**Kick-off: desktop coating dispenser**

Small electronics firms still brush or hand-spray protective lacquer onto circuit boards, and the film varies from one operator to the next. We will build them a desktop three-axis coating dispenser with one spray valve, its own air controls and a pressure tank for the lacquer. We sell through dealers, who set the machine up and repair it at the customer's. Their technicians must reach the electrics and change the valve without taking the frame apart. We plan 400 a year at a middle price: cost matters, but not ahead of an even film.

Targets:
- Working travel of 300 x 300 mm across the board and 120 mm in height.
- 10 kg on the table, and 5 kg of tool on the vertical axis.
- 500 mm/s in the plane, reached within 0.2 s, and 320 mm/s vertically.
- Return to a point within 0.05 mm.
- Boards are usually 1.6 mm thick, with 3.2 mm tooling holes.
- A five-litre lacquer tank for up to 5 bar, proved at 1.5 times that pressure.
- The operator sets the film's thickness by hand at the valve.
- Everything, with tank and hoses, stands in the customer's guarded and extracted cabinet, 1,100 mm wide, 650 deep and 700 high inside.
- Two people lift the machine in: 40 kg at most, without the tank.
- 230 V mains, with 350 W for drives and controls. Shop air is 4 to 7 bar.
- Our teaching pendant plugs into a nine-pin D-sub socket.

Lacquer mist settles on everything and the solvents make static dangerous, so keep the mist off the guides and lead all charge to earth. When the stop is pressed or the power or air fails, spraying must end and nothing may drop.

Our shop saws, turns, mills, drills, bends, welds and assembles. Outside firms supply castings, mouldings, extrusions, laser work, springs, coatings, circuit boards and catalogue automation parts.

**Design reasoning**

**1. Forces from the brief**

I accelerate at 3 m/s², which gives 500 mm/s in 0.17 s. With estimated moving masses and 10 N of friction:
- Table: 12.3 kg x 3 + 10 = 47 N.
- Cross axis: 11.7 kg x 3 + 10 = 45 N.
- Vertical axis: 6.2 kg x (9.8 + 3) + 10 = about 90 N. Its weight alone is 61 N.

**2. The board moves, the bridge stands still**

A bridge travelling over a fixed table would move about 20 kg, or 60 N before friction, and need driving on both sides to stay square. A sliding table is lighter and needs one belt. It costs depth: 200 mm of table, 300 of travel and 10 of overrun make 510 mm, which the cabinet allows.

The cross axis sets the bridge's width. Travel 300, carriage 96, overruns 10 and two 16 mm buffers make 438 mm, so the columns stand 440 apart.

**3. A frame of extrusions**

A welded steel frame needs few tools, but it is heavy against the 40 kg limit and its rail seats must be machined after welding. Aluminium 6063 sections carry screw ports, ledges and cable ways along their length. Nine dies serve thirteen pieces; the X and Z sliders share a section, and so do their covers.

Each column is a 36 x 90 box with 6 mm walls. Four M6 screws hold it to the base and four to the beam, with two dowels at each joint. Half of the 45 N at the beam bends a column by about 0.02 mm, even if it is taken as a free cantilever 342 mm long.

**4. Belts for speed**

A screw of 10 mm lead would turn at 3,000 rpm for 500 mm/s, where a stepper has little torque left. A 16-tooth pulley on a 3 mm pitch belt moves 48 mm a turn and needs 625 rpm, with no reducer.

| Axis | Needed | Motor at speed |
|---|---|---|
| Y | 47 N | 0.61 N m / 7.64 mm = 80 N |
| X | 45 N | 80 N |
| Z | 90 N | 1.15 N m / 7.64 mm = 150 N |

Each belt is tightened to 50 N a side and stays taut up to 100 N. Its pull, 17.5 mm from the motor's face, bends the 8 mm shaft with 100 x 17.5 / 50.3 = 35 MPa. At 6,400 microsteps a turn, one step is 0.0075 mm.

**5. Guides under covers**

Y runs on two 15 mm profile rails and X on two 12 mm rails, with two blocks on each. Z has one 15 mm rail with two blocks 43 mm apart. Its 5 kg tool, taken at the valve's axis 71 mm ahead of the belt, loads each block with 5 x 12.8 x 71 / 43 = 106 N as it accelerates upward. With 100 N at the table's side edge, the nearer Y rail carries 258 N. A 15 mm block is rated at about 4.6 kN.

Bellows would clog with lacquer. Fixed covers lie over the rails instead, and the carriages reach round their edges: 2 mm clear at the sides on Y, 1 mm on X and Z.

**6. Nothing drops, nothing drips**

Without current, the Z load would turn its motor back with 61 N x 7.64 mm = 0.47 N m. A power-off brake of 1.5 N m holds it. The stop button cuts the drive relay, the brake's current and both solenoid valves.

A shut-off far from the mouth leaves lacquer that drips. The needle closes a 1 mm orifice only 2 mm behind the mouth, which leaves under 2 mm³. A spring shuts it with 36 N. Air on a 16 mm piston opens it: at 4 bar, 78 N against the spring's 47 N. A screw of 0.75 mm pitch sets the lift, normally 2 mm at most, and with it the film.

**7. The tank stands beside the machine**

On the frame, its weight would take the 35 kg machine past the 40 kg limit. The shell is 159 x 6 steel tube, 354 mm long, so that its liner holds 5.2 litres; 294 mm would leave only 4.3. Pressure hardly loads the shell: 0.5 x 149 / (2 x 5) = 7.5 MPa at the bored rim. The wall is there to give the lid's 3 mm O-ring a 5 mm rim. The flat 6 mm bottom, taken as freely supported at its edge, bends with 1.24 x 0.5 x 74² / 6² = 94 MPa. The lid lifts with 9.5 kN at 5 bar, or 3.2 kN on each of three swing bolts. At the 7.5 bar proof the bottom bears 141 MPa, where S235 yields at 235, and the bolts' pivot pins bend with 1.5 x 3,200 x 3.4 / 98 = 166 MPa, where 303 steel yields at about 190. A relief valve opens at 5 bar, and a plastic liner lifts out for cleaning.

**8. Lines and static**

Motor and switch leads for X and Z climb inside the left column. Those for Z cross in a drag chain with the air tubes and the lacquer hose. A bond wire runs the same way from earth to the valve; a conductive hose joins the valve to the tank's lid, and the tank has its own earth stud.

**Making, at 400 a year**
- Frame, sliders and covers: extruded, sawn and drilled. Rail seats are milled together with their holes.
- Table, saddle, valve plate, belt clamps and tension plates: milled 6061. The volume doesn't pay for casting tools.
- Deck panels, tray, hoods and air box: laser-cut sheet, bent where needed, with bend reliefs at closed corners.
- Valve parts and pins: turned, apart from the milled holder and the coiled spring. The needle is hardened and ground, which neither we nor our outside firms do; a supplier must be found.
- Tank: sawn tube with laser-cut bottom and lugs, welded.
- Bought: rails, motors, pulleys, belts, idlers, switches, drivers, 24 V supply, pneumatics, chain and fittings. The controller board is made to our layout.

**Assembly**
1. Join Y bed, cross members and side members with dowels and screws.
2. Fit the Y drive and saddle, then cover and nose.
3. Build the beam with its X drive, and close it between the columns.
4. Add the Z unit, hood and chain, then the valve and air box.
5. Raise the tray with its electrics, add the rear panel, and plug the leads from above through the open deck.
6. Fit deck panels, table and board pins.
7. Weld the tank, prove it with water at 7.5 bar, then paint it and fit liner and lid.

For service, six screws free each deck panel, the inner three reached by sliding the table along, and two screws in front free the valve from its holder.

**Check against the brief**
- Travel 300 x 300 x 120 mm: met, with 5 mm more before each buffer. At 120 mm down, the nozzle is 0.4 mm above a 1.6 mm board.
- Loads and speeds: met by calculation. Z's 90 N is close to the 100 N at which its belt goes slack.
- 0.05 mm: to be tested. There are no encoders, so a lost step shows only at the next homing. Belt stretch under friction must be worked out first.
- Cabinet: met with an angled mains plug, at about 970 x 560 x 640 mm with tank, hose loop and drag chain. Only the second stop button, the contactor and its air valve stand outside; the brief wants everything inside, so its writers must be asked. A 300 mm board sweeps about 610 mm of depth, and a straight plug behind the base would use up the rest.
- 40 kg: about 35 kg by estimate; to be weighed.
- Five litres: met. The closed shell holds 5.8 litres and its liner 5.2, so a full five stand about 10 mm below the rim. To lift out straight, lid and dip tube would need about 760 mm of height; inside the cabinet they are tilted forward, and for cleaning the empty tank is taken out.
- 5 bar: met by calculation as the tank's limit; every tank is proved at 7.5 bar. Spraying pressure must stay a little lower, because the relief valve opens at 5 bar.
- 230 V and 350 W: the supply gives 24 V x 14.6 A = 350 W; the draw is to be measured.
- 4 to 7 bar air: to be tested at 4 bar, where the needle has 31 N to spare before seal friction if the regulator is fully open. The tank can't reach 5 bar on that supply.
- Film set by hand, pendant socket and service access: met, but the drive relay and terminal strip lie under the Y bed and are reached by propping up the frame and lowering the tray.
- Even film: to be measured on sprayed boards. At 500 mm/s the head needs 42 mm to reach speed, with only 5 mm beside a 300 mm board; a slower spraying speed must be worked out.
- Tooling holes: met where two of a board's holes lie up to 180 mm apart each way. The table's 40 mm grid alone would serve only boards that match it, up to 160 mm. Two crossed T-slots along the front and right edges therefore take pins on M4 square nuts, with the board turned a quarter if need be. Two rests, as high as the pins' shoulders, screw into the grid and steady the board; nuts and rests come in the box. Boards with all their holes farther apart are missed. They need a wider table at the same height, so that no Z travel is lost; its weight and its reach over the stop button must be worked out.
- Stop and power failure: to be tested; both cut the current to brake and valves. Braking at speed can load the Z belt with up to 1.5 N m / 7.64 mm = 196 N; slack from 100 N, it may jump teeth and let the slide drop. A higher tension or a softer brake must be worked out. If the air fails, the spring shuts the needle. The brake can't hold the slide if the Z belt breaks. The dealer therefore changes that belt every year, the controller runs the table forward for loading, and a prop comes in the box, to be set under the slide before anyone reaches beneath it. A 300 mm board run forward lies about 35 mm above the stop button and hides it. A second stop button therefore comes with the machine, for outside the cabinet. Wired in series with the exhaust's airflow switch, it cuts mains and air.
- Static: missed at the table, which has no bond wire of its own. It needs a flexible one from the table itself, whichever is fitted, to the base's earth. A path must be worked out on which the wire's slack, over 310 mm of stroke, can't slip under the saddle. The tank's HDPE liner holds charge too, and must give way to a conductive one. Valve, tank and table are then to be tested by measuring to earth.
- Mist: to be tested. The slots beside the covers stay open; if mist gets through, they need purge air.
- Middle price: not costed; parts and hours must be priced before release.

Three weak spots remain. The lower Z buffer acts only when the nozzle is 1 mm above the table, so only the controller protects the board and its pins, whose tips stand 3 mm higher than the nozzle's lowest working point. It stops Z at 115 mm, 2 mm above the tips. It opens the last 5 mm only at points taught there, and rises again before it travels on. The sprayed field lies 30.5 mm ahead of the table's centre, so a 300 mm board must be set forward. The electrics aren't explosion-protected and rely on the cabinet's extraction. An explosion-protected airflow switch comes with the machine, with a contactor and an air valve that stand outside the cabinet. The dealer fits it in the exhaust, and it cuts mains and air when the extraction fails. The explosive zones that remain must still be worked out, and any electrics inside them moved or bought explosion-protected, at a higher price.

Five changes aren't in the model that follows: the wider table, the table's bond wire, the conductive liner, the Z belt's tension or brake, and the electrics that the zones call for. Nor are the loose parts that come with the machine: square nuts, rests, prop, second stop button, airflow switch, contactor and air valve. I won't release it without them.

design.py (build123d, millimetres) builds the pieces and their assembly, and ends with product, the parts list, where each made piece names the folder of its shop programs. Its other words: bodies: what moves as one, the first standing still; joins: how the copies of a body hold; joints: a tree, each at 0 in the pose drawn; stops: copies that meet at the end of a range; loops: pins that close a linkage; couples: gears, screws, belts and cables; springs: their two ends; cables: drawn only; order: each copy with the way it comes from, and how far; show: about six seconds of the product at work; beside: lies by the product; carries: the load of its use; yearly: how many are made in a year; spec: the ratings, loads, sizes and flows of such a product; drives: what moves each axis; tools: tool points with their payload. Part 1 of 4:

FILE: design.py
"""Desktop three-axis coating dispenser: 300 x 300 x 120 mm of travel, one needle spray valve, air box and 5 litre pressure tank."""

import math
from dataclasses import dataclass
from functools import cache

from build123d import *


# ---------------------------------------------------------------- standards
PITCH = {3: 0.5, 4: 0.7, 5: 0.8, 6: 1, 10: 1.5}
CLEAR = {3: 3.4, 4: 4.5, 5: 5.5, 6: 6.6}
CAP_HEAD = {3: (5.5, 3, 2.5), 4: (7, 4, 3), 5: (8.5, 5, 4), 6: (10, 6, 5)}  # ISO 4762: across, high, key
BUTTON_HEAD = {3: (5.7, 1.65, 2), 4: (7.6, 2.2, 2.5)}  # ISO 7380
SUNK_HEAD = {3: (6.72, 1.86, 2)}  # ISO 10642
STUD_RELIEF, STUD_NECK = {4: 1.2, 6: 1.6}, {4: 3, 6: 4.6}
WASHER = (4.3, 9, 0.8)  # ISO 7089 M4
DOWEL, DOWEL_OUT, DOWEL_TIGHT, DOWEL_SLIP = (5, 10), 3.6, 4.98, 5.04  # ISO 2338 m6: how far it stands out, and its reamed holes
DOWEL_IN = DOWEL[1] - DOWEL_OUT
G14, G14_PITCH = 13.16, 1.337  # ISO 228 G1/4
NEMA23, NEMA23_HOLES, NEMA23_PILOT = 56.4, 47.14, 38.1
RIGHT, LEFT, REAR, FRONT, UP, DOWN = (1, 0, 0), (-1, 0, 0), (0, 1, 0), (0, -1, 0), (0, 0, 1), (0, 0, -1)


def both(half, about=0):
    return about - half, about + half


def row(count, pitch):
    return tuple((k - (count - 1) / 2) * pitch for k in range(count))


# ---------------------------------------------------------------- base
HALF_W = 220  # flanks of the base, and inner faces of the columns
BASE_Z, DECK_Z = 20, 132
NOSE_D = 70
BASE_D = 548
FRAME_L = BASE_D - NOSE_D
NOSE_WALL, NOSE_SLOPE, NOSE_RECESS = 3, 26, 14
BAND_Z = (67, 74, 105)  # where the band leaves the lower face, and its two corners
NOSE_PORTS = ((20, 26, 45), (6, 90, 0), (62, 126, -90), (62, 26, 90))  # y, z, direction of the slit
CAP_T, CAP_D, CAP_SCREW_Y = 5, 92, 82
SIDE_W, SIDE_RIB, SIDE_RIBS_Z = 22, 10, (44, 96)
DECK_T, DECK_GAP, DECK_SCREWS_X, DECK_SCREWS_Y = 3, 0.3, (80, 191), row(3, 215)
DECK_SEAM, DECK_LEDGE = 73, 12  # the deck panels lie clear of Y cover and saddle, and lift off as hatches over the electrics
CROSS_Y, CROSS_W, CROSS_T = (100, 410), 40, 10
CROSS_SCREWS_X, BED_SCREWS_X, CROSS_SCREWS_Y = both(190), both(32), both(10)
TRAY_T, TRAY_HALF_W, TRAY_Y = 2, 217, (40, 546)
TRAY_SCREWS_Y = (110, 310, 530)
FOOT_X, FOOT_Y, FOOT_H = both(170), (75, 505), BASE_Z - TRAY_T
SHEET, CORNER_GAP = 1.5, 0.4  # hoods, air box and rear panel
BUTTONS_X, STOP_X, BUTTON_Y, BUTTON_HOLE = (16, 65, 164), 115, 28, 16.2
ROCKER_AT, ROCKER_BODY = (162, 45), (28, 22)  # KCD4
DSUB_AT, DSUB_SCREWS = (-165, 45), both(12.5)  # DE-9
HARNESS_Z, HARNESS_D = 70, 25  # way from the base into the left column

# Electrics in the base, as x and y on the tray, or x and z on the rear panel
SUPPLY_AT, SUPPLY_SIZE, SUPPLY_HOLES = (120, 372), (115, 215, 30), (both(25), both(75))
DRIVER_X, DRIVERS_Y, DRIVER_HOLES = -145, (170, 300, 430), both(56)
RELAY_AT, RELAY_HOLES = (35, 215), both(30)
STRIP_AT, STRIP_HOLES = (0, 290), both(44)
EARTH_AT, PANEL_EARTH_AT, NOSE_EARTH_AT, FRAME_EARTH_Y = (120, 500), (128, 60), (196, 33), 500
BOARD_AT, BOARD_SIZE, BOARD_HOLES, STANDOFF_H = (135, 190), (140, 100, 1.6), (row(3, 65), both(45)), 10
FAN_AT, FAN_HOLES, VENT_AT = (-120, 80), both(25), (75, 80)
INLET_AT, INLET_BODY = (160, 90), (27, 31)
SOCKETS = {  # pin 1 on the controller board
    "x driver": (-64, -22), "z driver": (-64, 3), "y driver": (-64, 28),
    "pendant": (-50, -44), "start": (11, -44), "reset": (24, -44), "stop": (37, -44), "purge": (50, -44),
    "relay": (64, -5), "supply": (64, 22),
    "x home": (-53, 44), "z home": (-38, 44), "y home": (-23, 44), "valves": (11, 44), "brake": (33, 44), "fan": (48, 44),
}

# ---------------------------------------------------------------- bridge
COLUMN_W, COLUMN_D, COLUMN_WALL, COLUMN_Y = 36, 90, 6, 370
BEAM_Z = 438
HOUSING = 49  # half the width of bed, beam and Z body
BRIDGE_TOP = BEAM_Z + HOUSING
COLUMN_MID = COLUMN_Y + COLUMN_D / 2
COLUMN_BOLTS_Y = both(25, COLUMN_MID)
COLUMN_CAP_T, COLUMN_CAP_HOLES = 3, (both(13), both(40))
BEAM_PORTS = (both(39), (12, -18))  # across, and ahead of the belt floor
BEAM_DOWELS = (both(28), 25.5)  # likewise
COVER_HALF, COVER_T, COVER_LINES = 39, 4, both(27)  # front covers of X and Z
X_COVER_HOLES = (both(251), both(16))
MOTOR_WINDOW, X_HOOD_HALF, X_HOOD_D, X_HOOD_HOLES = 30, 34, 34, (both(20), both(42))
BEAM_CABLE_SLOT = (-152, 443, 60, 22)  # x, y, long, wide
BEAM_WALL, BEAM_SLOT_DEPTH = 4, 17

# ---------------------------------------------------------------- belt drives, alike on all axes
FLOOR_T, TROUGH = 6, 15  # the wall that carries motor and idler; half the width of the belt's way
BELT_PITCH, PULLEY_TEETH, BELT_W, BELT_BACK, BELT_H = 3, 16, 15, 1.2, 11.5  # HTD 3M; BELT_H: its middle over the floor
PULLEY_R, FLANGE_R, BELT_TOOTH, PULLEY_WAY = 7.25, 9.5, 1.2, 22
IDLER_L, IDLER_BORE = BELT_W + 3, 8.6
IDLER_H = BELT_H - IDLER_L / 2
BEARING, SHIM = (5, 10, 4), (5.1, 6.5, 0.5)  # MR105 and its shim: bore, outside, width
IDLER_PIN_SEAT = 4.96  # reamed for an ISO 2338 h8 pin, which slides through the bearings and is tight in the fork
FORK_GAP, FORK_H, FORK_WEB = (IDLER_H - SHIM[2], IDLER_H + IDLER_L + SHIM[2] + 0.3), 24, (10.5, 13.5)
TENSION_T, TENSION_W, TENSION_ENDS, TENSION_RANGE = 13, 28, (-5.5, 31), 4
TENSION_X, TENSION_SCREWS, TENSION_SLOT = 20.5, both(8.5), 5.4  # lock screws and anchor pin stand abreast, beyond the idler
JACK_H, JACK_L, ANCHOR_PIN_L, TENSION_WASHER = 9, 10, 20, (4.3, 9, 1.6)  # the thick washer bridges its slot
CLAMP_GROOVES, CLAMP_GROOVE_W = row(9, BELT_PITCH), 2
CLAMP_HALF, CLAMP_GRIP = CLAMP_GROOVES[-1] + 1.8, both(BELT_W / 2 + 0.5, BELT_H)  # the clamp ends short of the next tooth
CLAMP_SQUEEZE, CLAMP_PLATE_T, CLAMP_RIB = 0.15, 2, (21.5, 29.5)
CLAMP_SEAT = PULLEY_R + BELT_BACK - CLAMP_SQUEEZE
CLAMP_SCREWS, CLAMP_TOP_SCREWS = (both(9.5), sum(CLAMP_RIB) / 2), (both(5), 2)
OVERRUN = 5  # from each end of the working travel to its buffer
SWITCH_HOLES, SWITCH_LEAD = both(9.5), 2  # SWITCH_LEAD: the flag breaks the light so far before the buffer
SWITCH_WAY_D = 12  # passes the lead's three-pole JST XH plug
FLAG_T, FLAG_SCREWS, FLAG_SCREW_H = 1, (-9, -16), 3.5
POST_FLATS, POST_HEX_H, POST_H, POST_STUD = 13, 11, 13, 8.8
BUFFER_BORE, BUFFER_D, BUFFER_H = 6, 16, 7


@dataclass(frozen=True)
class Guide:
    """A miniature profile rail with its block."""

    width: float
    height: float
    pitch: float
    overall: float
    block: tuple  # long, wide, clear of the rail's seat
    holes: tuple


MGN12C = Guide(12, 8, 25, 13, (34.7, 27, 3), (both(7.5), both(10)))
MGN15C = Guide(15, 10, 40, 16, (42, 32, 4), (both(10), both(12.5)))


@dataclass(frozen=True)
class Slide:
    """One axis in its own frame: X along the travel from its middle, Y across, Z out from the floor under the belt."""

    origin: tuple
    along: tuple
    out: tuple
    fixed: str
    moving: str
    travel: float  # for work, without the overruns
    at: float  # where the carriage stands
    carriage_l: float
    top: float  # the blocks' top face
    guide: Guide
    rails: tuple
    rail_l: float
    blocks: tuple
    pulley: tuple
    belt_l: float
    belt_turn: float
    switch: float
    switch_ahead: float
    buffer: float

    frame = property(lambda self: Plane(self.origin, self.along, self.out).location)
    carriage = property(lambda self: self.frame * Pos(self.at, 0, self.top))
    drive = property(lambda self: Pos(*self.pulley) * Rot(0, 0, self.belt_turn))
    span = property(lambda self: (self.belt_l - BELT_PITCH * PULLEY_TEETH) / 2)
    motor = property(lambda self: self.frame * self.drive)
    idler = property(lambda self: self.motor * Pos(self.span, 0))
    grip = property(lambda self: Pos(0, self.pulley[1]) * Rot(0, 0, self.belt_turn))
    clamp = property(lambda self: self.frame * Pos(self.at, 0) * self.grip)
    seat = property(lambda self: self.top - self.guide.overall)
    shelf = property(lambda self: self.seat + 1)
    lips = property(lambda self: self.top + 10)
    reach = property(lambda self: (self.travel + self.carriage_l) / 2 + OVERRUN)
    limits = property(lambda self: both(self.travel / 2 + OVERRUN, -self.at))
    switch_seat = property(lambda self: Pos(-self.reach - self.switch_ahead, self.switch, self.shelf))
    home = property(lambda self: self.frame * self.switch_seat)
    flag = property(lambda self: Pos(-self.carriage_l / 2, self.switch))
    buffers = property(lambda self: grid(both(self.reach + BUFFER_D / 2), self.buffer, self.shelf))
    rail_holes = property(lambda self: row(math.ceil((self.rail_l - 10) / self.guide.pitch), self.guide.pitch))


HEAD_X, SLIDER_H = -9, 22
Y = Slide((0, 300, 100), FRONT, UP, "frame", "table", travel=300, at=70, carriage_l=104, top=42, guide=MGN15C, rails=both(24), rail_l=410,
          blocks=both(27), pulley=(-190, 0), belt_l=795, belt_turn=0, switch=28, switch_ahead=11, buffer=-30)
X = Slide((0, COLUMN_Y + 52, BEAM_Z), RIGHT, FRONT, "frame", "head", travel=300, at=HEAD_X, carriage_l=96, top=42, guide=MGN12C, rails=both(25), rail_l=410,
          blocks=both(24), pulley=(190, 0), belt_l=795, belt_turn=180, switch=28, switch_ahead=Y.switch_ahead, buffer=-36)
HEAD_Y = X.origin[1] - X.top - SLIDER_H  # back of the Z body
Z = Slide((HEAD_X, HEAD_Y - FLOOR_T, 422), DOWN, FRONT, "head", "slide", travel=120, at=-60, carriage_l=90, top=30, guide=MGN15C, rails=(14,), rail_l=220,
          blocks=both(21.5), pulley=(-141, -18), belt_l=513, belt_turn=0, switch=11, switch_ahead=20, buffer=23)
AXES = {"y": Y, "x": X, "z": Z}

# ---------------------------------------------------------------- table
BED_ENDS = (Y.origin[1] - BASE_D, Y.origin[1] - NOSE_D)
BED_PORTS, Y_COVER_PORTS = (both(45), 37), (both(55.5), 54)
Y_COVER_HALF, Y_COVER_TOP, END_PLATE_T = 60, 60, 3
SADDLE_T, SADDLE_H, SADDLE_SKIRT, CHEEK = 7, 21, 7, (62, 72)
TABLE_W, TABLE_T, TABLE_GRID, TABLE_SCREWS = 200, 10, row(5, 40), (both(35), both(67))
TABLE_SINK = 5.4
TABLE_SLOT_AT, TABLE_SLOT = 90, ((4.4, 0, 7.3), (8, 4.3, 7.3))  # T-slots for M4 square nuts: width, and depths from the top
BOARD_PIN_STUD, BOARD_PIN_H = 7, 4

# ---------------------------------------------------------------- head
SLIDER_T, SLIDER_SINK, SLIDER_HALF, SLIDER_ROWS = 8, 3, 53, both(46.5)
Z_BODY_ENDS, Z_CAP_T, Z_CAP_SINK = (-174, 127), 10, 5
Z_PORTS, Z_COVER_HOLES = (both(44.5), (8, 24)), both(15)
Z_BODY_SCREWS = both(35)
HEAD_TOP = Z.origin[2] - Z_BODY_ENDS[0] + Z_CAP_T
HOOD_D, HOOD_H, HOOD_SCREWS = 128, 72, (-23, (-22, -62))  # its skirt passes over the air tubes at the left end
HOOD_GROMMET, HOOD_HOLE = (-18, 68), 36
PLATE_T, PLATE_ENDS, PLATE_PITCH, PLATE_SINK = 8, (-70, 134), 36, 4.4
PLATE_AT = 15  # the middle of the plate's holes, below that of the slider
PLATE_HOLES, PLATE_SCREWS = row(4, PLATE_PITCH), row(2, PLATE_PITCH)

# ---------------------------------------------------------------- spray valve: heights from the nozzle's tip
VALVE_W, NOZZLE_Z = 25, 299
HOLDER_T, HOLDER_W, HOLDER_WEB, HOLDER_LIP, HOLDER_Z, HOLDER_SCREWS = 10, 30, 2, 1.5, (46, 90), (both(8), 80)
BODY_Z, CYLINDER_Z = (22, 61), (61, 110)
BODY_TAPER, BODY_TIP_R = 22, 6
VALVE_SCREWS_X, BODY_SCREW_Z = both(6), 52
TIE_SCREWS = both(9.5)  # on one diagonal, down through the cylinder into the fluid body
FLUID_PORT_Z, AIR_PORTS_Z = 45, (75.5, 97)
ATOMISER_Z, ATOMISER_FLAT, ATOMISER_FLAT_W = 30.5, 8, 10  # in the back of the fluid body
NEEDLE_D, NEEDLE_TIP_D, ORIFICE, SEAT_Z, SEAT_ANGLE, NEEDLE_TOP, NEEDLE_LIFT = 3, 0.1, 1, 2, 15, 90, 2
BUSH_Z, BORE_D, BORE_FLOOR, PISTON_Z, CAP_Z = (54, 58), 16, 72, (80, 88), (104, 119)
SPRING_D, SPRING_WIRE, SPRING_COILS, SPRING_FREE, SPRING_SEAT = 11, 1.3, 5, 25.5, 1.5  # 36 N shut, 47 N open
SPRING_Z = (PISTON_Z[1] - SPRING_SEAT, CAP_Z[0] + SPRING_SEAT)
M7_FINE, M10_FINE, M18_FINE, M6_FINE = (7, 0.75), (10, 0.75), (18, 1), (6, 0.75)  # nozzle, air cap, cylinder cap, stroke screw
CHAMBER_D, BUSH_D, WEEP_D, AIR_WAY_D = 4.5, 8, 1.5, 7.1
BODY_NOSE, BODY_THREAD = (15.5, 20.5), (33.5, 40)  # threads for air cap and nozzle
NOZZLE_SEAL, NOZZLE_SEAL_Z = (4, 6, 0.5), 41.5  # bore, outside, thickness
NOZZLE_BORE, NOZZLE_SHANK, NOZZLE_FACE, NOZZLE_FLATS, NOZZLE_COLLAR, NOZZLE_THREAD = 3.8, 5.4, 1.8, 5.5, (9, 20), (39.3, 34)
AIR_CAP_R, AIR_CAP_FACE, AIR_CAP_CONE, AIR_CAP_GRIP = 6, (3.4, 0.5), 5.5, (7, 13)
AIR_CAP_THREAD_Z, AIR_CAP_MOUTH, AIR_CAP_CHAMBER = 14.5, 4.4, (6.3, 1.5)  # chamber: across, floor
AIR_CAP_STEPS = ((M10_FINE[0] - M10_FINE[1], 13), (AIR_WAY_D, 8))
GUIDE_D, GLAND_D, GLAND_L, CYLINDER_THREAD_Z = 3.1, 6, 2.4, CYLINDER_Z[1] - 7
CYLINDER_LEAD_IN, GLAND_LEAD_IN = (0.32, 0.9), (0.25, 0.7)  # wide, deep: for the cap's O-ring and for the lip seal
SPRING_POCKET, CAP_BORE, CAP_THREAD_Z, CAP_RIM_Z, CAP_FLATS_Z = 11.6, 4.5, CAP_Z[1] - 6.5, CYLINDER_Z[1] + 2, CYLINDER_Z[1] + 3
STROKE_STEM_D, STROKE_GROOVE_D, CAP_LEAD_IN_Z = 4.3, 2.9, (110.5, 111.3)  # the stem's O-ring passes clear through the cap's thread
STROKE_RING_Z, STROKE_THREAD, STROKE_KNOB_Z, STROKE_KNOB_D = 108.4, (114.5, 124.5), (126, 133), 10
STROKE_CLIP, STROKE_CLIP_Z = (3.2, 7, 0.6), CAP_Z[0] - 0.7  # DIN 6799: groove, outside, thickness
PLATE_Y = Z.origin[1] - Z.top - SLIDER_H - PLATE_T
VALVE = Pos(HEAD_X, PLATE_Y - HOLDER_T - VALVE_W / 2, NOZZLE_Z)

# ---------------------------------------------------------------- drag chain 18 x 35
LINK, CHAIN_H, CHAIN_IN, CHAIN_OUT, CHAIN_Y = 28, 22, 17.5, 22, 438
LYING_LINKS, LOOP_X = 6, 56  # these links never leave the beam
LOOP_HEADINGS = (0, 4, 5, 20, 56, 94, 95, 145, 168, 172, 204)
LINK_BEND = (0, 55)
ANCHOR_SCREW, BRACKET_SCREW, CHAIN_SCREWS_Y = -88, 24, both(13)  # from the first and the last pin
CHAIN_LOW, CHAIN_HIGH = BRIDGE_TOP + CHAIN_H / 2, HEAD_TOP - SHEET - CHAIN_H / 2

# ---------------------------------------------------------------- air box: from the middle of its lower front edge
AIR_BOX_AT, AIR_W, AIR_H = (-300, 385, 285), 76, 205
AIR_D = 100
AIR_BOX = Pos(*AIR_BOX_AT)
AIR_GAP = -AIR_BOX_AT[0] - AIR_W / 2 - HALF_W - COLUMN_W
GAUGE_Z, THROTTLE_Z, REGULATOR_Z = 153, 102, 50
BULKHEADS = ((-22, 40), (-22, 62), (-19, 84))
AIR_BOX_SCREWS, AIR_LID_SCREWS, AIR_CABLE = ((17, 43), (20, 165)), (-29, 16), (30, 128)
FILTER_Z, MANIFOLD_Z, MANIFOLD_HOLES = 22, 78, both(18)

# ---------------------------------------------------------------- pressure tank
TANK = Pos(-422, 340, 0)
TANK_R, TANK_H = 79.5, 354  # tube 159 x 6
TANK_WALL, TANK_FLOOR, FLOOR_RISE = 6, 6, 6
TANK_SEAT_D, TANK_SEAT_PLAY, TANK_MOUTH, LINER_D = 149, 0.5, 5, 142  # both ends of the tube are bored; the liner clears its smallest raw bore
TANK_EARTH_Z = 40
LID_R, LID_T, LID_SPIGOT, EAR_R, EAR_W = 83, 12, 3, 115, 32
BOLT_R, BOLT_ANGLES, BOLT_D, PIVOT_Z = 97, (75, 195, 315), 16, 298
LUG_T, LUG_GAP, PIVOT_D = 5, 16.6, 10
TANK_PORTS = {"outlet": (-32, 8), "spare": (0, 0), "air": (-21, -42), "relief": (56, -14), "vent": (54, 28)}
TANK_FACING = 14
LID_TOP = TANK_H + LID_T


# ================================================================ features
CUT = Mode.SUBTRACT
STANDING, HANGING = (Align.CENTER, Align.CENTER, Align.MIN), (Align.CENTER, Align.CENTER, Align.MAX)


def grid(xs, ys, zs, way=UP, on=Pos()):
    """Places at every x, y and z given, each with its Z toward way."""
    xs, ys, zs = (v if isinstance(v, (tuple, list)) else (v,) for v in (xs, ys, zs))
    return [on * Plane((x, y, z), REAR if way[0] else RIGHT, way).location for x in xs for y in ys for z in zs]


def block(xs, ys, zs, mode=Mode.ADD):
    with Locations((sum(xs) / 2, sum(ys) / 2, sum(zs) / 2)):
        Box(*(abs(b - a) for a, b in (xs, ys, zs)), mode=mode)


def boss(places, d, height, mode=Mode.ADD):
    with Locations(*places):
        Cylinder(d / 2, height, align=STANDING, mode=mode)


def hexagon(places, flats, height, mode=Mode.ADD):
    with BuildSketch(*map(Plane, places)) as outline:
        RegularPolygon(flats / 2, 6, major_radius=False)
    extrude(outline.sketch, height, mode=mode)


def drill(places, d, depth, point=False):
    with Locations(*places):
        Cylinder(d / 2, depth, align=HANGING, mode=CUT)
        if point:
            with Locations((0, 0, -depth)):
                Cone(0, d / 2, d / 2 / math.tan(math.radians(59)), align=HANGING, mode=CUT)


def tap(places, size, depth, blind=False):
    if blind:
        drill(places, size - PITCH[size], depth + 2 * PITCH[size], point=True)
    drill(places, size, depth)


def dowel_seats(places):
    drill(places, DOWEL_TIGHT, DOWEL_IN + 0.8, point=True)


def dowel_holes(places):
    drill(places, DOWEL_SLIP, DOWEL_OUT + 0.8, point=True)


def counterbore(places, size, depth, sink):
    drill(places, CLEAR[size], depth)
    drill(places, CAP_HEAD[size][0] + 1, sink)


def turned(*outline, mode=Mode.ADD):
    """Revolves an outline of (radius, height) about Z."""
    with BuildSketch(Plane.XZ) as half:
        Polygon(*outline, align=None)
    revolve(half.sketch, Axis.Z, mode=mode)


def groove(r0, r1, z0, z1):
    turned((r0, z0), (r1, z0), (r1, z1), (r0, z1), mode=CUT)


def lead_in(r, mouth, wide, deep):
    """A cone that guides a seal down into a bore of radius r."""
    turned((0, mouth - deep), (r, mouth - deep), (r + wide, mouth), (0, mouth), mode=CUT)


def bend(centre, first, second, length, t):
    """A right-angled bend of inside radius t about centre, between the faces that look toward first and second."""
    quarter = dict(height=length, arc_size=90, align=(Align.MIN, Align.MIN, Align.CENTER))
    with Locations(Plane(centre, first, Vector(first).cross(Vector(second))).location):
        Cylinder(2 * t, **quarter)
        Cylinder(t, **quarter, mode=CUT)


def patch(us, vs, radius=0, mode=Mode.ADD):
    wide, high = abs(us[1] - us[0]), abs(vs[1] - vs[0])
    with Locations((sum(us) / 2, sum(vs) / 2)):
        RectangleRounded(wide, high, radius, mode=mode) if radius else Rectangle(wide, high, mode=mode)


def screw_port(u, v, size, slit, wall=2.5):
    """An extrusion's open screw port, at the tap's core size."""
    core = (size - PITCH[size]) / 2
    with Locations(Location((u, v), slit)):
        if wall:
            Circle(core + wall)
        Circle(core, mode=CUT)
        Rectangle(core + 4, core, align=(Align.MIN, Align.CENTER), mode=CUT)


def run_along(section, ends):
    extrude(Plane.YZ.offset(ends[0]) * section, ends[1] - ends[0], dir=RIGHT)


@cache
def make_ring(bore, outside, height):
    with BuildPart() as ring:
        boss([Pos()], outside, height)
        boss([Pos()], bore, height, CUT)
    return ring.part


# ================================================================ base
SLOPE = Pos(0, BUTTON_Y, BAND_Z[2] + BUTTON_Y * math.tan(math.radians(NOSE_SLOPE))) * Rot(NOSE_SLOPE, 0, 0)
ROCKER, DSUB = (grid(x, NOSE_RECESS, z, FRONT)[0] for x, z in (ROCKER_AT, DSUB_AT))
CROSS_TOP = Y.origin[2] - FLOOR_T


@cache
def nose_outline(depth):
    knee = (DECK_Z - BAND_Z[2]) / math.tan(math.radians(NOSE_SLOPE))
    corners = {(knee, DECK_Z): 12, (0, BAND_Z[2]): 7, (0, BAND_Z[1]): 10, (NOSE_RECESS, BAND_Z[0]): 3}
    with BuildSketch() as outline:
        Polygon((NOSE_RECESS, BASE_Z), (depth, BASE_Z), (depth, DECK_Z), *corners, align=None)
        for corner, radius in corners.items():
            fillet(outline.vertices().sort_by_distance((*corner, 0))[0], radius)
    return outline.sketch


@cache
def nose_section():
    with BuildSketch() as section:
        add(nose_outline(CAP_D))
        offset(amount=-NOSE_WALL, mode=CUT)
        patch((NOSE_D, CAP_D), (BASE_Z, DECK_Z), mode=CUT)
        for y, z, slit in NOSE_PORTS:
            screw_port(y, z, 4, slit)
    return section.sketch


def make_nose():
    with BuildPart() as nose:
        run_along(nose_section(), both(HALF_W))
        for y, z, _ in NOSE_PORTS:
            tap(grid(-HALF_W, y, z, LEFT) + grid(HALF_W, y, z, RIGHT), 4, 13)
        drill(grid((*BUTTONS_X, STOP_X), 0, 0, on=SLOPE), BUTTON_HOLE, NOSE_WALL + 1)
        with BuildSketch(Plane(ROCKER)):
            RectangleRounded(ROCKER_BODY[0] + 0.4, ROCKER_BODY[1] + 0.4, 2.2)
        with BuildSketch(Plane(DSUB)):
            RectangleRounded(19.6, 11, 2.2)
        extrude(amount=-NOSE_WALL, mode=CUT)
        tap(grid(DSUB_SCREWS, 0, 0, on=DSUB), 3, NOSE_WALL)
        drill(grid(*NOSE_EARTH_AT, BASE_Z, DOWN), CLEAR[4], NOSE_WALL)
    return nose.part


CAP_HOLES = (*((y, z) for y, z, _ in NOSE_PORTS), *((CAP_SCREW_Y, z) for z in SIDE_RIBS_Z))


def make_nose_cap():
    """Closes the nose and ties it to the side member."""
    with BuildPart() as cap:
        run_along(nose_outline(CAP_D), (0, CAP_T))
        for y, z in CAP_HOLES:
            drill(grid(CAP_T, y, z, RIGHT), CLEAR[4], CAP_T)
    return cap.part


@cache
def side_section():
    """Inward from the flank: three cells, a T-slot on top, and ledges for deck and cross members."""
    low, high = (both(SIDE_RIB / 2, z) for z in SIDE_RIBS_Z)
    with BuildSketch() as section:
        patch((0, SIDE_W), (BASE_Z, DECK_Z), 1)
        patch((SIDE_W - 2, SIDE_W + DECK_LEDGE), (DECK_Z - DECK_T - 6, DECK_Z - DECK_T), 1)
        patch((SIDE_W - 2, SIDE_W + 15), (CROSS_TOP, CROSS_TOP + 7), 1)
        for cell in ((BASE_Z + 6, low[0]), (low[1], high[0]), (high[1], DECK_Z - 11)):
            patch((4, SIDE_W - 4), cell, 2, CUT)
        patch(both(2.7, SIDE_W / 2), (DECK_Z - 3, DECK_Z), mode=CUT)
        patch(both(4.2, SIDE_W / 2), (DECK_Z - 7, DECK_Z - 2.5), 0.5, CUT)  # for M5 square nuts
    return section.sketch


def make_side_member(way_for_cables):
    with BuildPart() as member:
        extrude(Plane.XZ.offset(-NOSE_D) * side_section(), FRAME_L, dir=REAR)
        tap(grid(0, CAP_SCREW_Y, SIDE_RIBS_Z, LEFT), 4, 13, blind=True)
        tap(grid(0, COLUMN_BOLTS_Y, SIDE_RIBS_Z, LEFT), 6, 16, blind=True)
        dowel_seats(grid(0, COLUMN_MID, SIDE_RIBS_Z, LEFT))
        tap(grid(SIDE_W / 2, BASE_D, SIDE_RIBS_Z, REAR), 4, 10, blind=True)
        tap(grid(SIDE_W / 2, TRAY_SCREWS_Y, BASE_Z, DOWN), 4, 6)
        tap(grid(HALF_W - DECK_SCREWS_X[1], DECK_SCREWS_Y, DECK_Z - DECK_T, on=Pos(0, NOSE_D + FRAME_L / 2)), 3, 6)
        for y in CROSS_Y:
            tap(grid(HALF_W - CROSS_SCREWS_X[1], CROSS_SCREWS_Y, CROSS_TOP, DOWN, Pos(0, y)), 5, 7)
        drill(grid(HALF_W - CROSS_SCREWS_X[1], CROSS_Y, CROSS_TOP, DOWN), DOWEL_SLIP, 7)
        if way_for_cables:
            drill(grid(0, COLUMN_MID, HARNESS_Z, LEFT), HARNESS_D, SIDE_W)
        else:
            tap(grid(SIDE_W, FRAME_EARTH_Y, SIDE_RIBS_Z[0], RIGHT), 4, 10, blind=True)
    return member.part


def make_left_side_member():
    return make_side_member(way_for_cables=True)


def make_right_side_member():
    return mirror(make_side_member(way_for_cables=False), Plane.YZ)


def make_cross_member():
    """Its four dowels set the Y bed parallel to the side members, and these abreast."""
    with BuildPart() as member:
        block(both(HALF_W - SIDE_W - 1), both(CROSS_W / 2), (0, CROSS_T))
        drill(grid(CROSS_SCREWS_X + BED_SCREWS_X, CROSS_SCREWS_Y, CROSS_T), 5.8, CROSS_T)
        dowel_seats(grid(CROSS_SCREWS_X + BED_SCREWS_X, 0, CROSS_T))
    return member.part


DECK_MID = sum(DECK_SCREWS_X) / 2
DECK_HOLES = grid([x - DECK_MID for x in DECK_SCREWS_X], DECK_SCREWS_Y, DECK_T)


def make_deck_panel():
    head = SUNK_HEAD[3][0]
    with BuildPart() as panel:
        block(both(DECK_MID - DECK_SEAM - DECK_GAP), both(FRAME_L / 2 - DECK_GAP), (0, DECK_T))
        with Locations(*DECK_HOLES):
            CounterSinkHole(CLEAR[3] / 2, head / 2, counter_sink_angle=90)
    return panel.part


TRAY_SCREWS = grid(both(HALF_W - SIDE_W / 2), TRAY_SCREWS_Y, 0, DOWN)
SUPPLY_SCREWS = grid(*SUPPLY_HOLES, 0, DOWN, Pos(*SUPPLY_AT))
UNIT_SCREWS = [*(p for y in DRIVERS_Y for p in grid(DRIVER_X, DRIVER_HOLES, 0, on=Pos(0, y))),
               *grid(RELAY_HOLES, 0, 0, on=Pos(*RELAY_AT)), *grid(0, STRIP_HOLES, 0, on=Pos(*STRIP_AT))]
BOARD_PLACE = Pos(*BOARD_AT) * Rot(0, 0, 90)  # all its sockets lie under the right deck panel
STANDOFFS = grid(*BOARD_HOLES, 0, on=BOARD_PLACE)
CLINCH = {3: (4.2, 6.3, 1.5), 4: (5.4, 7.9, 2)}  # shank, body, its height


def make_floor_tray():
    with BuildPart() as tray:
        with BuildSketch():
            patch(both(TRAY_HALF_W), TRAY_Y, 6)
            with Locations(*grid(row(12, 10), 95, 0)):  # air comes in at the front
                SlotOverall(30, 4, rotation=90, mode=CUT)
        extrude(amount=TRAY_T)
        drill(TRAY_SCREWS + SUPPLY_SCREWS, 4.8, TRAY_T)
        boss(UNIT_SCREWS + STANDOFFS, CLINCH[3][0], TRAY_T, CUT)
        boss(grid(FOOT_X, FOOT_Y, 0), CLINCH[4][0], TRAY_T, CUT)
        boss([Pos(*EARTH_AT)], 4, TRAY_T, CUT)
    return tray.part


PANEL_STUD = grid(PANEL_EARTH_AT[0], SHEET, PANEL_EARTH_AT[1], FRONT)
REAR_SCREWS = grid(both(HALF_W - SIDE_W / 2), SHEET, SIDE_RIBS_Z, REAR)
FAN_SCREWS = grid(FAN_HOLES, SHEET, FAN_HOLES, REAR, Pos(FAN_AT[0], 0, FAN_AT[1]))


def make_rear_panel():
    with BuildPart() as panel:
        with BuildSketch(Plane.XZ):
            patch(both(HALF_W), (BASE_Z, DECK_Z), 2)
            for x, length in zip(row(7, 7), (30, 44, 52, 54, 52, 44, 30)):
                with Locations(FAN_AT, VENT_AT), Locations((x, 0)):
                    SlotOverall(length, 4, rotation=90, mode=CUT)
            with Locations(INLET_AT):  # IEC 60320 C14 with fuse drawer
                RectangleRounded(INLET_BODY[0] + 0.4, INLET_BODY[1] + 0.4, 1, mode=CUT)
        extrude(amount=-SHEET)
        drill(REAR_SCREWS, 4.8, SHEET)
        drill(FAN_SCREWS, CLEAR[4], SHEET)
        boss(PANEL_STUD, 4, SHEET, CUT)
    return panel.part


# ================================================================ what the three axes share
def machine_housing(axis, shelf_t):
    """Rail seats with a datum shoulder, and the holes for rails, stop posts, home switch, motor and idler."""
    for y in axis.rails:
        with BuildSketch(Plane.XY.offset(axis.seat)) as seat:
            patch(both(axis.rail_l / 2 + 4), (y - axis.guide.width / 2, y + axis.guide.width / 2 + 0.6), 3.5)
        extrude(seat.sketch, axis.shelf - axis.seat, mode=CUT)
    tap(grid(axis.rail_holes, axis.rails, axis.shelf), 3, shelf_t)
    tap(axis.buffers, 6, shelf_t)
    tap(grid(0, SWITCH_HOLES, 0, on=axis.switch_seat), 3, 6, blind=True)
    anchor = axis.drive * Pos(axis.span + TENSION_X, 0)
    tap(grid(0, TENSION_SCREWS, 0, on=anchor), 4, FLOOR_T)
    drill([anchor], DOWEL_TIGHT, FLOOR_T)
    drill([axis.drive], PULLEY_WAY, FLOOR_T)
    drill(grid(0, 0, -FLOOR_T, DOWN, axis.drive), NEMA23_PILOT + 0.2, 2)
    tap(grid(both(NEMA23_HOLES / 2), both(NEMA23_HOLES / 2), -FLOOR_T, DOWN, axis.drive), 5, FLOOR_T)


def block_screws(axis, z):
    return [p for place in grid(axis.blocks, axis.rails, z) for p in grid(*axis.guide.holes, 0, on=place)]


def clamp_screws(axis, z):
    return grid(*CLAMP_TOP_SCREWS, z, on=axis.grip)


def flag_screws(axis, out=0):
    return grid(-out, FLAG_SCREWS, FLAG_SCREW_H, LEFT, axis.flag)


def stud(size, length):
    """Outline of a threaded stud under a shoulder, with its chamfer and relief."""
    r, neck, relief = size / 2, STUD_NECK[size] / 2, STUD_RELIEF[size]
    return (0, -length), (neck, -length), (r, r - neck - length), (r, -relief), (neck, -relief), (neck, 0)


def make_stop_post():
    """Carries a buffer ring between a collar and a lip, and bears the loaded carriage's knock at full speed. The carriage passes over the hexagon as the ring gives."""
    r, lip = BUFFER_BORE / 2, POST_H + BUFFER_H
    with BuildPart() as post:
        hexagon([Pos()], POST_FLATS, POST_HEX_H)
        turned(*stud(6, POST_STUD), (r + 1, 0), (r + 1, POST_H), (r, POST_H), (r, lip), (r + 1, lip), (r + 1, lip + 0.5), (r + 0.5, lip + 1), (0, lip + 1))
    return post.part


def make_tension_plate():
    """Its fork holds the idler's pin at both ends. A jack screw in its tail bears on a pin in the floor and draws the belt tight; two screws lock it."""
    across = both(TENSION_W / 2)
    with BuildPart() as plate:
        block(TENSION_ENDS, across, (0, TENSION_T))
        block((TENSION_ENDS[0], FORK_WEB[1]), across, (0, FORK_H))
        block((TENSION_ENDS[0], FORK_WEB[0]), across, FORK_GAP, CUT)
        with BuildSketch(), Locations(*grid(TENSION_X, (0, *TENSION_SCREWS), 0)):
            SlotCenterToCenter(TENSION_RANGE, TENSION_SLOT)
        extrude(amount=TENSION_T, mode=CUT)
        drill(grid(0, 0, FORK_H), IDLER_PIN_SEAT, FORK_H)
        tap(grid(TENSION_ENDS[1], 0, JACK_H, RIGHT), 4, TENSION_ENDS[1] - TENSION_X)
    return plate.part


def make_belt_clamp(top=X.top):
    """Hangs from the carriage, with a groove for every tooth that lies on it. The plate seats on the rib and keeps the teeth in."""
    low, high = CLAMP_GRIP
    with BuildPart() as clamp:
        block(both(CLAMP_HALF), (-3, PULLEY_R), (low, top))
        block(both(CLAMP_HALF), (PULLEY_R, CLAMP_SEAT), CLAMP_RIB)
        with BuildSketch(Plane.XZ.offset(-PULLEY_R)):
            with Locations(*grid(CLAMP_GROOVES, BELT_H, 0)):
                SlotCenterToCenter(high - low, CLAMP_GROOVE_W, rotation=90)
        extrude(amount=BELT_TOOTH, mode=CUT)
        tap(grid(CLAMP_SCREWS[0], CLAMP_SEAT, CLAMP_SCREWS[1], REAR), 3, CLAMP_SEAT + 3)
        tap(grid(*CLAMP_TOP_SCREWS, top), 3, 8, blind=True)
    return clamp.part


def make_z_belt_clamp():
    return make_belt_clamp(Z.top)


def make_clamp_plate():
    with BuildPart() as plate:
        with BuildSketch(Plane.XZ):
            patch(both(CLAMP_HALF), (CLAMP_GRIP[0], CLAMP_RIB[1]), 2)
        extrude(amount=-CLAMP_PLATE_T)
        drill(grid(CLAMP_SCREWS[0], 0, CLAMP_SCREWS[1], FRONT), CLEAR[3], CLAMP_PLATE_T)
    return plate.part


def make_home_flag(ahead=X.switch_ahead):
    t, high = FLAG_T, 2 * FLAG_SCREW_H
    with BuildPart() as flag:
        block((-t, 0), (FLAG_SCREWS[1] - 4, -1.5 * t), (0, high))
        bend((-2 * t, -1.5 * t, high / 2), RIGHT, REAR, high, t)
        block((-ahead - SWITCH_LEAD, -2 * t), both(t / 2), (0, high))
        drill(grid(0, FLAG_SCREWS, FLAG_SCREW_H, RIGHT), CLEAR[3], t)
    return flag.part


def make_z_home_flag():
    return make_home_flag(Z.switch_ahead)


@cache
def cover_section():
    with BuildSketch() as section:
        Polygon((-COVER_HALF, 0), (COVER_HALF, 0), (COVER_HALF, 2), (COVER_HALF - 8, COVER_T), (8 - COVER_HALF, COVER_T), (-COVER_HALF, 2), align=None)
        fillet(section.vertices().filter_by(lambda v: v.Y < COVER_T - 1), 0.5)
        with Locations(*grid(COVER_LINES, COVER_T, 0)):
            Circle(0.6, mode=CUT)
    return section.sketch


@cache
def slider_section(stock=0):
    """A plate on the blocks, and two fins that pass the cover and widen into screw rails."""
    with BuildSketch() as section:
        patch(both(44), (-stock, SLIDER_T))
        for side in both(1):
            patch((side * 40, side * 44), (0, SLIDER_H))
            patch((side * 40, side * SLIDER_HALF), (11.5, SLIDER_H + stock))
        fillet(section.vertices().filter_by(lambda v: 1 < v.Y < SLIDER_H - 1), 0.8)
    return section.sketch


def make_slider(axis, screws, middle=0):
    with BuildPart() as slider:
        run_along(slider_section(), both(axis.carriage_l / 2))
        counterbore(block_screws(axis, SLIDER_T) + clamp_screws(axis, SLIDER_T), 3, SLIDER_T, SLIDER_SINK)
        tap(grid(screws, SLIDER_ROWS, SLIDER_H, on=Pos(middle, 0)), 4, 11.5)
        dowel_seats(grid(middle, SLIDER_ROWS, SLIDER_H))
        tap(flag_screws(axis), 3, 6, blind=True)
    return slider.part


# ================================================================ Y axis
@cache
def bed_section():
    deck = DECK_Z - DECK_T - Y.origin[2]
    with BuildSketch() as section:
        patch(both(HOUSING), (-FLOOR_T, Y.top - 1), 1)
        patch(both(DECK_SEAM), (deck - 1, deck + DECK_T), 0.5)
        for side in both(1):
            patch((side * (DECK_SEAM - 5), side * (DECK_SEAM + DECK_LEDGE)), (deck - 6, deck), 1)
        patch(both(HOUSING - 8), (Y.shelf, Y.top + 1), 0.5, CUT)
        patch(both(TROUGH), (0, Y.top), 1, CUT)
        for side, port in zip(both(1), BED_PORTS[0]):
            patch((side * (TROUGH + 4), side * (HOUSING - 4)), (0, Y.shelf - 9), 1.5, CUT)
            screw_port(port, BED_PORTS[1], 4, 90, wall=0)
    return section.sketch


Y_SWITCH_WAY = (-236, 0)


def make_y_bed():
    with BuildPart() as bed:
        run_along(bed_section(), BED_ENDS)
        machine_housing(Y, 9)
        for end, way in zip(BED_ENDS, (LEFT, RIGHT)):
            tap(grid(end, *BED_PORTS, way), 4, 9)
        tap(grid(DECK_SCREWS_Y, both(DECK_SCREWS_X[0]), DECK_Z - DECK_T - Y.origin[2], on=Pos(sum(BED_ENDS) / 2, 0)), 3, 6)
        for y in CROSS_Y:
            tap(grid(CROSS_SCREWS_Y, BED_SCREWS_X, -FLOOR_T, DOWN, Pos(Y.origin[1] - y, 0)), 5, FLOOR_T)
            drill(grid(Y.origin[1] - y, BED_SCREWS_X, -FLOOR_T, DOWN), DOWEL_SLIP, FLOOR_T)
        drill([Pos(*Y_SWITCH_WAY)], SWITCH_WAY_D, FLOOR_T)
    return bed.part


@cache
def y_cover_section():
    with BuildSketch() as section:
        patch(both(Y_COVER_HALF), (Y_COVER_TOP - 10, Y_COVER_TOP), 2)
        patch(both(Y_COVER_HALF - 8.5), (Y_COVER_TOP - 14, Y_COVER_TOP - 3), 2, CUT)
        for port in Y_COVER_PORTS[0]:
            screw_port(port, Y_COVER_PORTS[1], 3, -90, wall=0)
    return section.sketch


def make_y_cover():
    with BuildPart() as cover:
        run_along(y_cover_section(), BED_ENDS)
        for end, way in zip(BED_ENDS, (LEFT, RIGHT)):
            tap(grid(end, *Y_COVER_PORTS, way), 3, 9)
    return cover.part


def make_y_end_plate():
    with BuildPart() as plate:
        with BuildSketch(Plane.YZ):
            patch(both(Y_COVER_HALF), (DECK_Z - Y.origin[2] + 0.4, Y_COVER_TOP), 2)
        extrude(amount=END_PLATE_T)
        drill(grid(0, *BED_PORTS, LEFT), CLEAR[4], END_PLATE_T)
        drill(grid(0, *Y_COVER_PORTS, LEFT), CLEAR[3], END_PLATE_T)
    return plate.part


def make_y_saddle():
    length = both(Y.carriage_l / 2)
    with BuildPart() as saddle:
        block(length, both(CHEEK[1]), (0, SADDLE_T))
        for side in both(1):
            block(length, (side * CHEEK[0], side * CHEEK[1]), (-SADDLE_SKIRT, SADDLE_H))
        drill(block_screws(Y, SADDLE_T) + clamp_screws(Y, SADDLE_T), CLEAR[3], SADDLE_T)
        tap(grid(*TABLE_SCREWS, SADDLE_H), 5, 9, blind=True)
        dowel_seats(grid(0, TABLE_SCREWS[1], SADDLE_H))
        tap(flag_screws(Y), 3, 6, blind=True)
    return saddle.part


def make_table():
    with BuildPart() as table:
        with BuildSketch():
            RectangleRounded(TABLE_W, TABLE_W, 5)
        extrude(amount=TABLE_T)
        tap(grid(TABLE_GRID, TABLE_GRID, TABLE_T), 4, TABLE_T)
        counterbore(grid(*TABLE_SCREWS, TABLE_T), 5, TABLE_T, TABLE_SINK)
        dowel_holes(grid(0, TABLE_SCREWS[1], 0, DOWN))
        for wide, high, low in TABLE_SLOT:  # crossed, for boards whose holes miss the grid
            across, depth = both(wide / 2, TABLE_SLOT_AT), (TABLE_T - low, TABLE_T - high)
            block(across, both(TABLE_W / 2), depth, CUT)
            block(both(TABLE_W / 2), across, depth, CUT)
    return table.part


def make_board_pin():
    """Carries the circuit board that is coated, by a tooling hole."""
    with BuildPart() as pin:
        turned(*stud(4, BOARD_PIN_STUD), (4, 0), (4, BOARD_PIN_H), (1.5, BOARD_PIN_H), (1.5, 8), (0.7, 9), (0, 9))
    return pin.part


# ================================================================ bridge and X axis
BEAM_BACK = X.origin[1] - COLUMN_Y - COLUMN_D
BEAM_BOLTS = ([X.origin[1] - h for h in BEAM_PORTS[1]], [BEAM_Z + a for a in BEAM_PORTS[0]])
BEAM_PINS = (X.origin[1] - BEAM_DOWELS[1], [BEAM_Z + a for a in BEAM_DOWELS[0]])
BEAM_WAY, X_SWITCH_WAY, BEAM_WAY_D = (440, BEAM_Z), (390, BEAM_Z + 1), 18  # y and z of the ways from the left column into the beam


@cache
def column_section():
    with BuildSketch() as section:
        RectangleRounded(COLUMN_W, COLUMN_D, 1.5)
        RectangleRounded(COLUMN_W - 2 * COLUMN_WALL, COLUMN_D - 2 * COLUMN_WALL, 8, mode=CUT)
    return section.sketch


def column_bolts(x, way):
    return grid(x, COLUMN_BOLTS_Y, SIDE_RIBS_Z, way) + grid(x, *BEAM_BOLTS, way)


def column_cap_screws(out):
    return grid(*COLUMN_CAP_HOLES, BRIDGE_TOP + out) + grid(*COLUMN_CAP_HOLES, BASE_Z - out, DOWN)


def make_column(wired):
    """The bolts bear on the inner wall, and are reached through the outer one."""
    half, own = COLUMN_W / 2, Pos(0, -COLUMN_MID)
    with BuildPart() as column:
        extrude(Plane.XY.offset(BASE_Z) * column_section(), BRIDGE_TOP - BASE_Z)
        drill([own * p for p in column_bolts(half, RIGHT)], CLEAR[6], COLUMN_WALL)
        drill([own * p for p in column_bolts(-half, LEFT)], 11, COLUMN_WALL)
        drill(grid(half, 0, SIDE_RIBS_Z, RIGHT) + grid(half, *BEAM_PINS, RIGHT, own), DOWEL_SLIP, COLUMN_WALL)
        tap(column_cap_screws(0), 3, 8, blind=True)
        tap(grid(HALF_W + half - X_COVER_HOLES[0][1], -COLUMN_D / 2, X_COVER_HOLES[1], FRONT, Pos(0, 0, BEAM_Z)), 4, 7.2, blind=True)
        if wired:
            for (y, z), d in (((COLUMN_MID, HARNESS_Z), HARNESS_D), (BEAM_WAY, BEAM_WAY_D), (X_SWITCH_WAY, SWITCH_WAY_D)):
                drill(grid(half, y, z, RIGHT, own), d, half)
            drill(grid(half, X.origin[1] - JACK_H, BEAM_Z, RIGHT, own), CLEAR[6], COLUMN_W)  # a key reaches the X belt's jack screw
            box = own * Pos(0, *AIR_BOX_AT[1:])
            tap(grid(-half, *AIR_BOX_SCREWS, LEFT, box), 4, COLUMN_WALL)
            drill(grid(-half, *AIR_CABLE, LEFT, box), 11, COLUMN_WALL)
    return column.part


def make_left_column():
    return make_column(wired=True)


def make_right_column():
    return mirror(make_column(wired=False), Plane.YZ)


def make_column_cap():
    with BuildPart() as cap:
        with BuildSketch():
            RectangleRounded(COLUMN_W, COLUMN_D, 1.5)
        extrude(amount=COLUMN_CAP_T)
        drill(grid(*COLUMN_CAP_HOLES, COLUMN_CAP_T), CLEAR[3], COLUMN_CAP_T)
    return cap.part


@cache
def beam_section():
    inside = HOUSING - BEAM_WALL
    with BuildSketch() as section:
        patch(both(HOUSING), (BEAM_BACK, X.lips), 1.5)
        patch(both(inside), (X.shelf, X.lips + 2), 0.5, CUT)
        patch(both(TROUGH), (0, X.lips), 1, CUT)
        patch(both(inside), (BEAM_BACK + BEAM_WALL, -FLOOR_T), 1, CUT)
        for side, across in zip(both(1), BEAM_PORTS[0]):
            patch((side * (TROUGH + 4), side * inside), (0, X.shelf - 9), 1.5, CUT)
            for ahead in BEAM_PORTS[1]:
                patch((across, side * inside), both(6, ahead))
                screw_port(across, ahead, 6, 90 + side * 90, wall=3.5)
    return section.sketch


CHAIN_START = Pos(LOOP_X - LYING_LINKS * LINK, CHAIN_Y, CHAIN_LOW)


def make_beam():
    top = X.frame.inverse() * Pos(0, 0, BRIDGE_TOP)
    with BuildPart() as beam:
        run_along(beam_section(), both(HALF_W))
        machine_housing(X, 9)
        tap(grid(-HALF_W, *BEAM_PORTS, LEFT) + grid(HALF_W, *BEAM_PORTS, RIGHT), 6, 16)
        dowel_seats(grid(-HALF_W, *BEAM_DOWELS, LEFT) + grid(HALF_W, *BEAM_DOWELS, RIGHT))
        with BuildSketch(Plane.XY.offset(BEAM_BACK)):
            patch((X.pulley[0] - MOTOR_WINDOW - 2, HALF_W + 10), both(MOTOR_WINDOW), 6.5)
        extrude(amount=BEAM_WALL, mode=CUT)
        tap(grid(*X_HOOD_HOLES, BEAM_BACK, DOWN, X.drive), 3, BEAM_WALL)
        with BuildSketch(Plane(top * Pos(*BEAM_CABLE_SLOT[:2]))):
            RectangleRounded(*BEAM_CABLE_SLOT[2:], 6.5)
        extrude(amount=-BEAM_SLOT_DEPTH, mode=CUT)
        web, cell = grid(CHAIN_START.position.X + ANCHOR_SCREW, CHAIN_SCREWS_Y, 0, on=top * Pos(0, CHAIN_Y))
        tap([web], 3, 7, blind=True)
        tap([cell], 3, BEAM_WALL)
    return beam.part


def make_x_cover():
    with BuildPart() as cover:
        run_along(cover_section(), both(HALF_W + COLUMN_W))
        drill(grid(*X_COVER_HOLES, COVER_T), 4.8, COVER_T)
    return cover.part


def make_x_slider():
    return make_slider(X, Z_BODY_SCREWS)


def make_x_motor_hood():
    t, half, high = SHEET, X_HOOD_HALF, X_HOOD_D
    flat = half - 2 * t
    with BuildPart() as hood:
        block(both(flat), both(flat), (high - t, high))
        for side in both(1):
            wall = (side * (half - t), side * half)
            bend((0, side * flat, high - 2 * t), UP, (0, side, 0), 2 * (flat - t), t)
            bend((side * flat, 0, high - 2 * t), UP, (side, 0, 0), 2 * (flat - t), t)
            block(both(flat - t), wall, (2 * t, high - 2 * t))
            block(wall, both(flat - t), (0.5, high - 2 * t))
            block(both(half), wall, (2 * t, high - 3 * t))
            block(wall, both(half - t - CORNER_GAP), (0.5, high - 3 * t))
            bend((0, side * (half + t), 2 * t), DOWN, (0, -side, 0), 2 * half, t)
            block(both(half), (side * (half + t), side * (HOUSING - 1)), (0, t))
        drill(grid(*X_HOOD_HOLES, t), 3.8, t)
    return hood.part


# ================================================================ Z axis
Z_SWITCH_WAY = (-Z.reach - Z.switch_ahead, 37.5)
ON_X_SLIDER = Pos(Z.origin[2] - BEAM_Z, 0)
Z_COVER_ENDS = (Z_BODY_ENDS[0] - Z_CAP_T, Z_BODY_ENDS[1] + Z_CAP_T)
Z_COVER_SCREWS = grid((Z_COVER_ENDS[0] + Z_CAP_T / 2, Z_COVER_ENDS[1] - Z_CAP_T / 2), Z_COVER_HOLES, COVER_T)

HOOD = Pos(HEAD_X, HEAD_Y, HEAD_TOP)


def hood_screws(half):
    return grid(-half, *HOOD_SCREWS, LEFT) + grid(half, *HOOD_SCREWS, RIGHT)


@cache
def z_body_section():
    rail = Z.rails[0]
    with BuildSketch() as section:
        patch(both(HOUSING), (-FLOOR_T, Z.lips), 1.5)
        patch(both(HOUSING - 4), (0, Z.lips + 2), mode=CUT)
        patch(both(16, rail), (-2, Z.shelf), 0.5)
        patch(both(13, rail), (0, Z.shelf - 9), 1, CUT)
        for across in Z_PORTS[0]:
            for ahead in Z_PORTS[1]:
                screw_port(across, ahead, 3, 90 + math.copysign(90, across), wall=2.25)
    return section.sketch


def make_z_body():
    with BuildPart() as body:
        run_along(z_body_section(), Z_BODY_ENDS)
        machine_housing(Z, 9)
        for end, way in zip(Z_BODY_ENDS, (LEFT, RIGHT)):
            tap(grid(end, *Z_PORTS, way), 3, 9)
        drill(grid(SLIDER_ROWS, Z_BODY_SCREWS, 0, on=ON_X_SLIDER), CLEAR[4], FLOOR_T)
        dowel_holes(grid(SLIDER_ROWS, 0, -FLOOR_T, DOWN, ON_X_SLIDER))
        drill([Pos(*Z_SWITCH_WAY)], SWITCH_WAY_D, FLOOR_T)
        tap([Z.frame.inverse() * HOOD * p for p in hood_screws(HOUSING)], 3, 4)
    return body.part


def make_z_cap():
    with BuildPart() as cap:
        with BuildSketch(Plane.YZ):
            patch(both(HOUSING), (-FLOOR_T, Z.lips), 1.5)
        extrude(amount=Z_CAP_T)
        counterbore(grid(Z_CAP_T, *Z_PORTS, RIGHT), 3, Z_CAP_T, Z_CAP_SINK)
        tap(grid(Z_CAP_T / 2, Z_COVER_HOLES, Z.lips), 3, 7, blind=True)
    return cap.part


def make_z_cover():
    with BuildPart() as cover:
        run_along(cover_section(), Z_COVER_ENDS)
        drill(Z_COVER_SCREWS, 3.8, COVER_T)
    return cover.part


def make_z_slider():
    return make_slider(Z, PLATE_SCREWS, PLATE_AT)


def chain_pins():
    """The place of each link's first pin, and last that of the moving bracket. The last link falls to the bracket's height."""
    rise = CHAIN_LOW + sum(LINK * math.sin(math.radians(h)) for h in LOOP_HEADINGS) - CHAIN_HIGH
    headings = (*[0] * LYING_LINKS, *LOOP_HEADINGS, 180 + math.degrees(math.asin(rise / LINK)), 180)
    places, pin = [], CHAIN_START.position
    for heading in headings:
        places.append(Pos(pin) * Rot(0, -heading, 0))
        pin = (places[-1] * Pos(LINK, 0)).position
    return places, headings


(*LINKS, CHAIN_END), HEADINGS = chain_pins()
BRACKET_SCREWS = grid(BRACKET_SCREW, CHAIN_SCREWS_Y, -CHAIN_H / 2 - SHEET, DOWN, CHAIN_END)


def make_z_motor_hood():
    """Covers the Z motor, and carries the moving end of the drag chain. It is open below for cooling."""
    t, flat, back = SHEET, HOUSING - SHEET, HOOD_D - 2 * SHEET
    mouth = CHAIN_Y - CHAIN_OUT - 3 - HEAD_Y
    with BuildPart() as hood:
        block(both(flat), (0.5, back), (-t, 0))
        bend((0, back, -2 * t), UP, REAR, 2 * (flat - t), t)
        block(both(flat - t), (HOOD_D - t, HOOD_D), (-HOOD_H, -2 * t))
        block(both(HOUSING - CORNER_GAP), (HOOD_D - t, HOOD_D), (-HOOD_H, -3 * t))
        for side, end, drop in ((-1, back - t, 3 * t), (1, mouth, 36)):
            wall = (side * HOUSING, side * (HOUSING + t))
            bend((side * flat, (0.5 + end) / 2, -2 * t), UP, (side, 0, 0), end - 0.5, t)
            block(wall, (0.5, end), (-HOOD_H, -2 * t))
            block(wall, (HOOD_SCREWS[0] - 7, end), (-HOOD_H, -Z_CAP_T))
            block(wall, (0.5, HOOD_D), (-HOOD_H, -drop))
        drill(hood_screws(HOUSING + t), 3.8, t)
        drill([HOOD.inverse() * p for p in BRACKET_SCREWS], CLEAR[3], t)
        drill([Pos(*HOOD_GROMMET)], HOOD_HOLE, t)
    return hood.part


def make_valve_plate():
    """It hangs by its middle holes; the outer ones set it a pitch higher or lower, for other work."""
    tip = Z.origin[2] - Z.at - PLATE_AT - NOZZLE_Z
    with BuildPart() as plate:
        with BuildSketch():
            patch(PLATE_ENDS, both(SLIDER_HALF), 2)
        extrude(amount=PLATE_T)
        counterbore(grid(PLATE_HOLES, SLIDER_ROWS, PLATE_T), 4, PLATE_T, PLATE_SINK)
        dowel_holes(grid(row(3, PLATE_PITCH), SLIDER_ROWS, 0, DOWN))
        tap(grid(tip - BODY_SCREW_Z, VALVE_SCREWS_X, PLATE_T), 3, PLATE_T)
        tap(grid(tip - HOLDER_SCREWS[1], HOLDER_SCREWS[0], PLATE_T), 4, PLATE_T)
    return plate.part


# ================================================================ spray valve
HALF_V = VALVE_W / 2


def tie_screws(z):
    return [Pos(corner, corner, z) for corner in TIE_SCREWS]
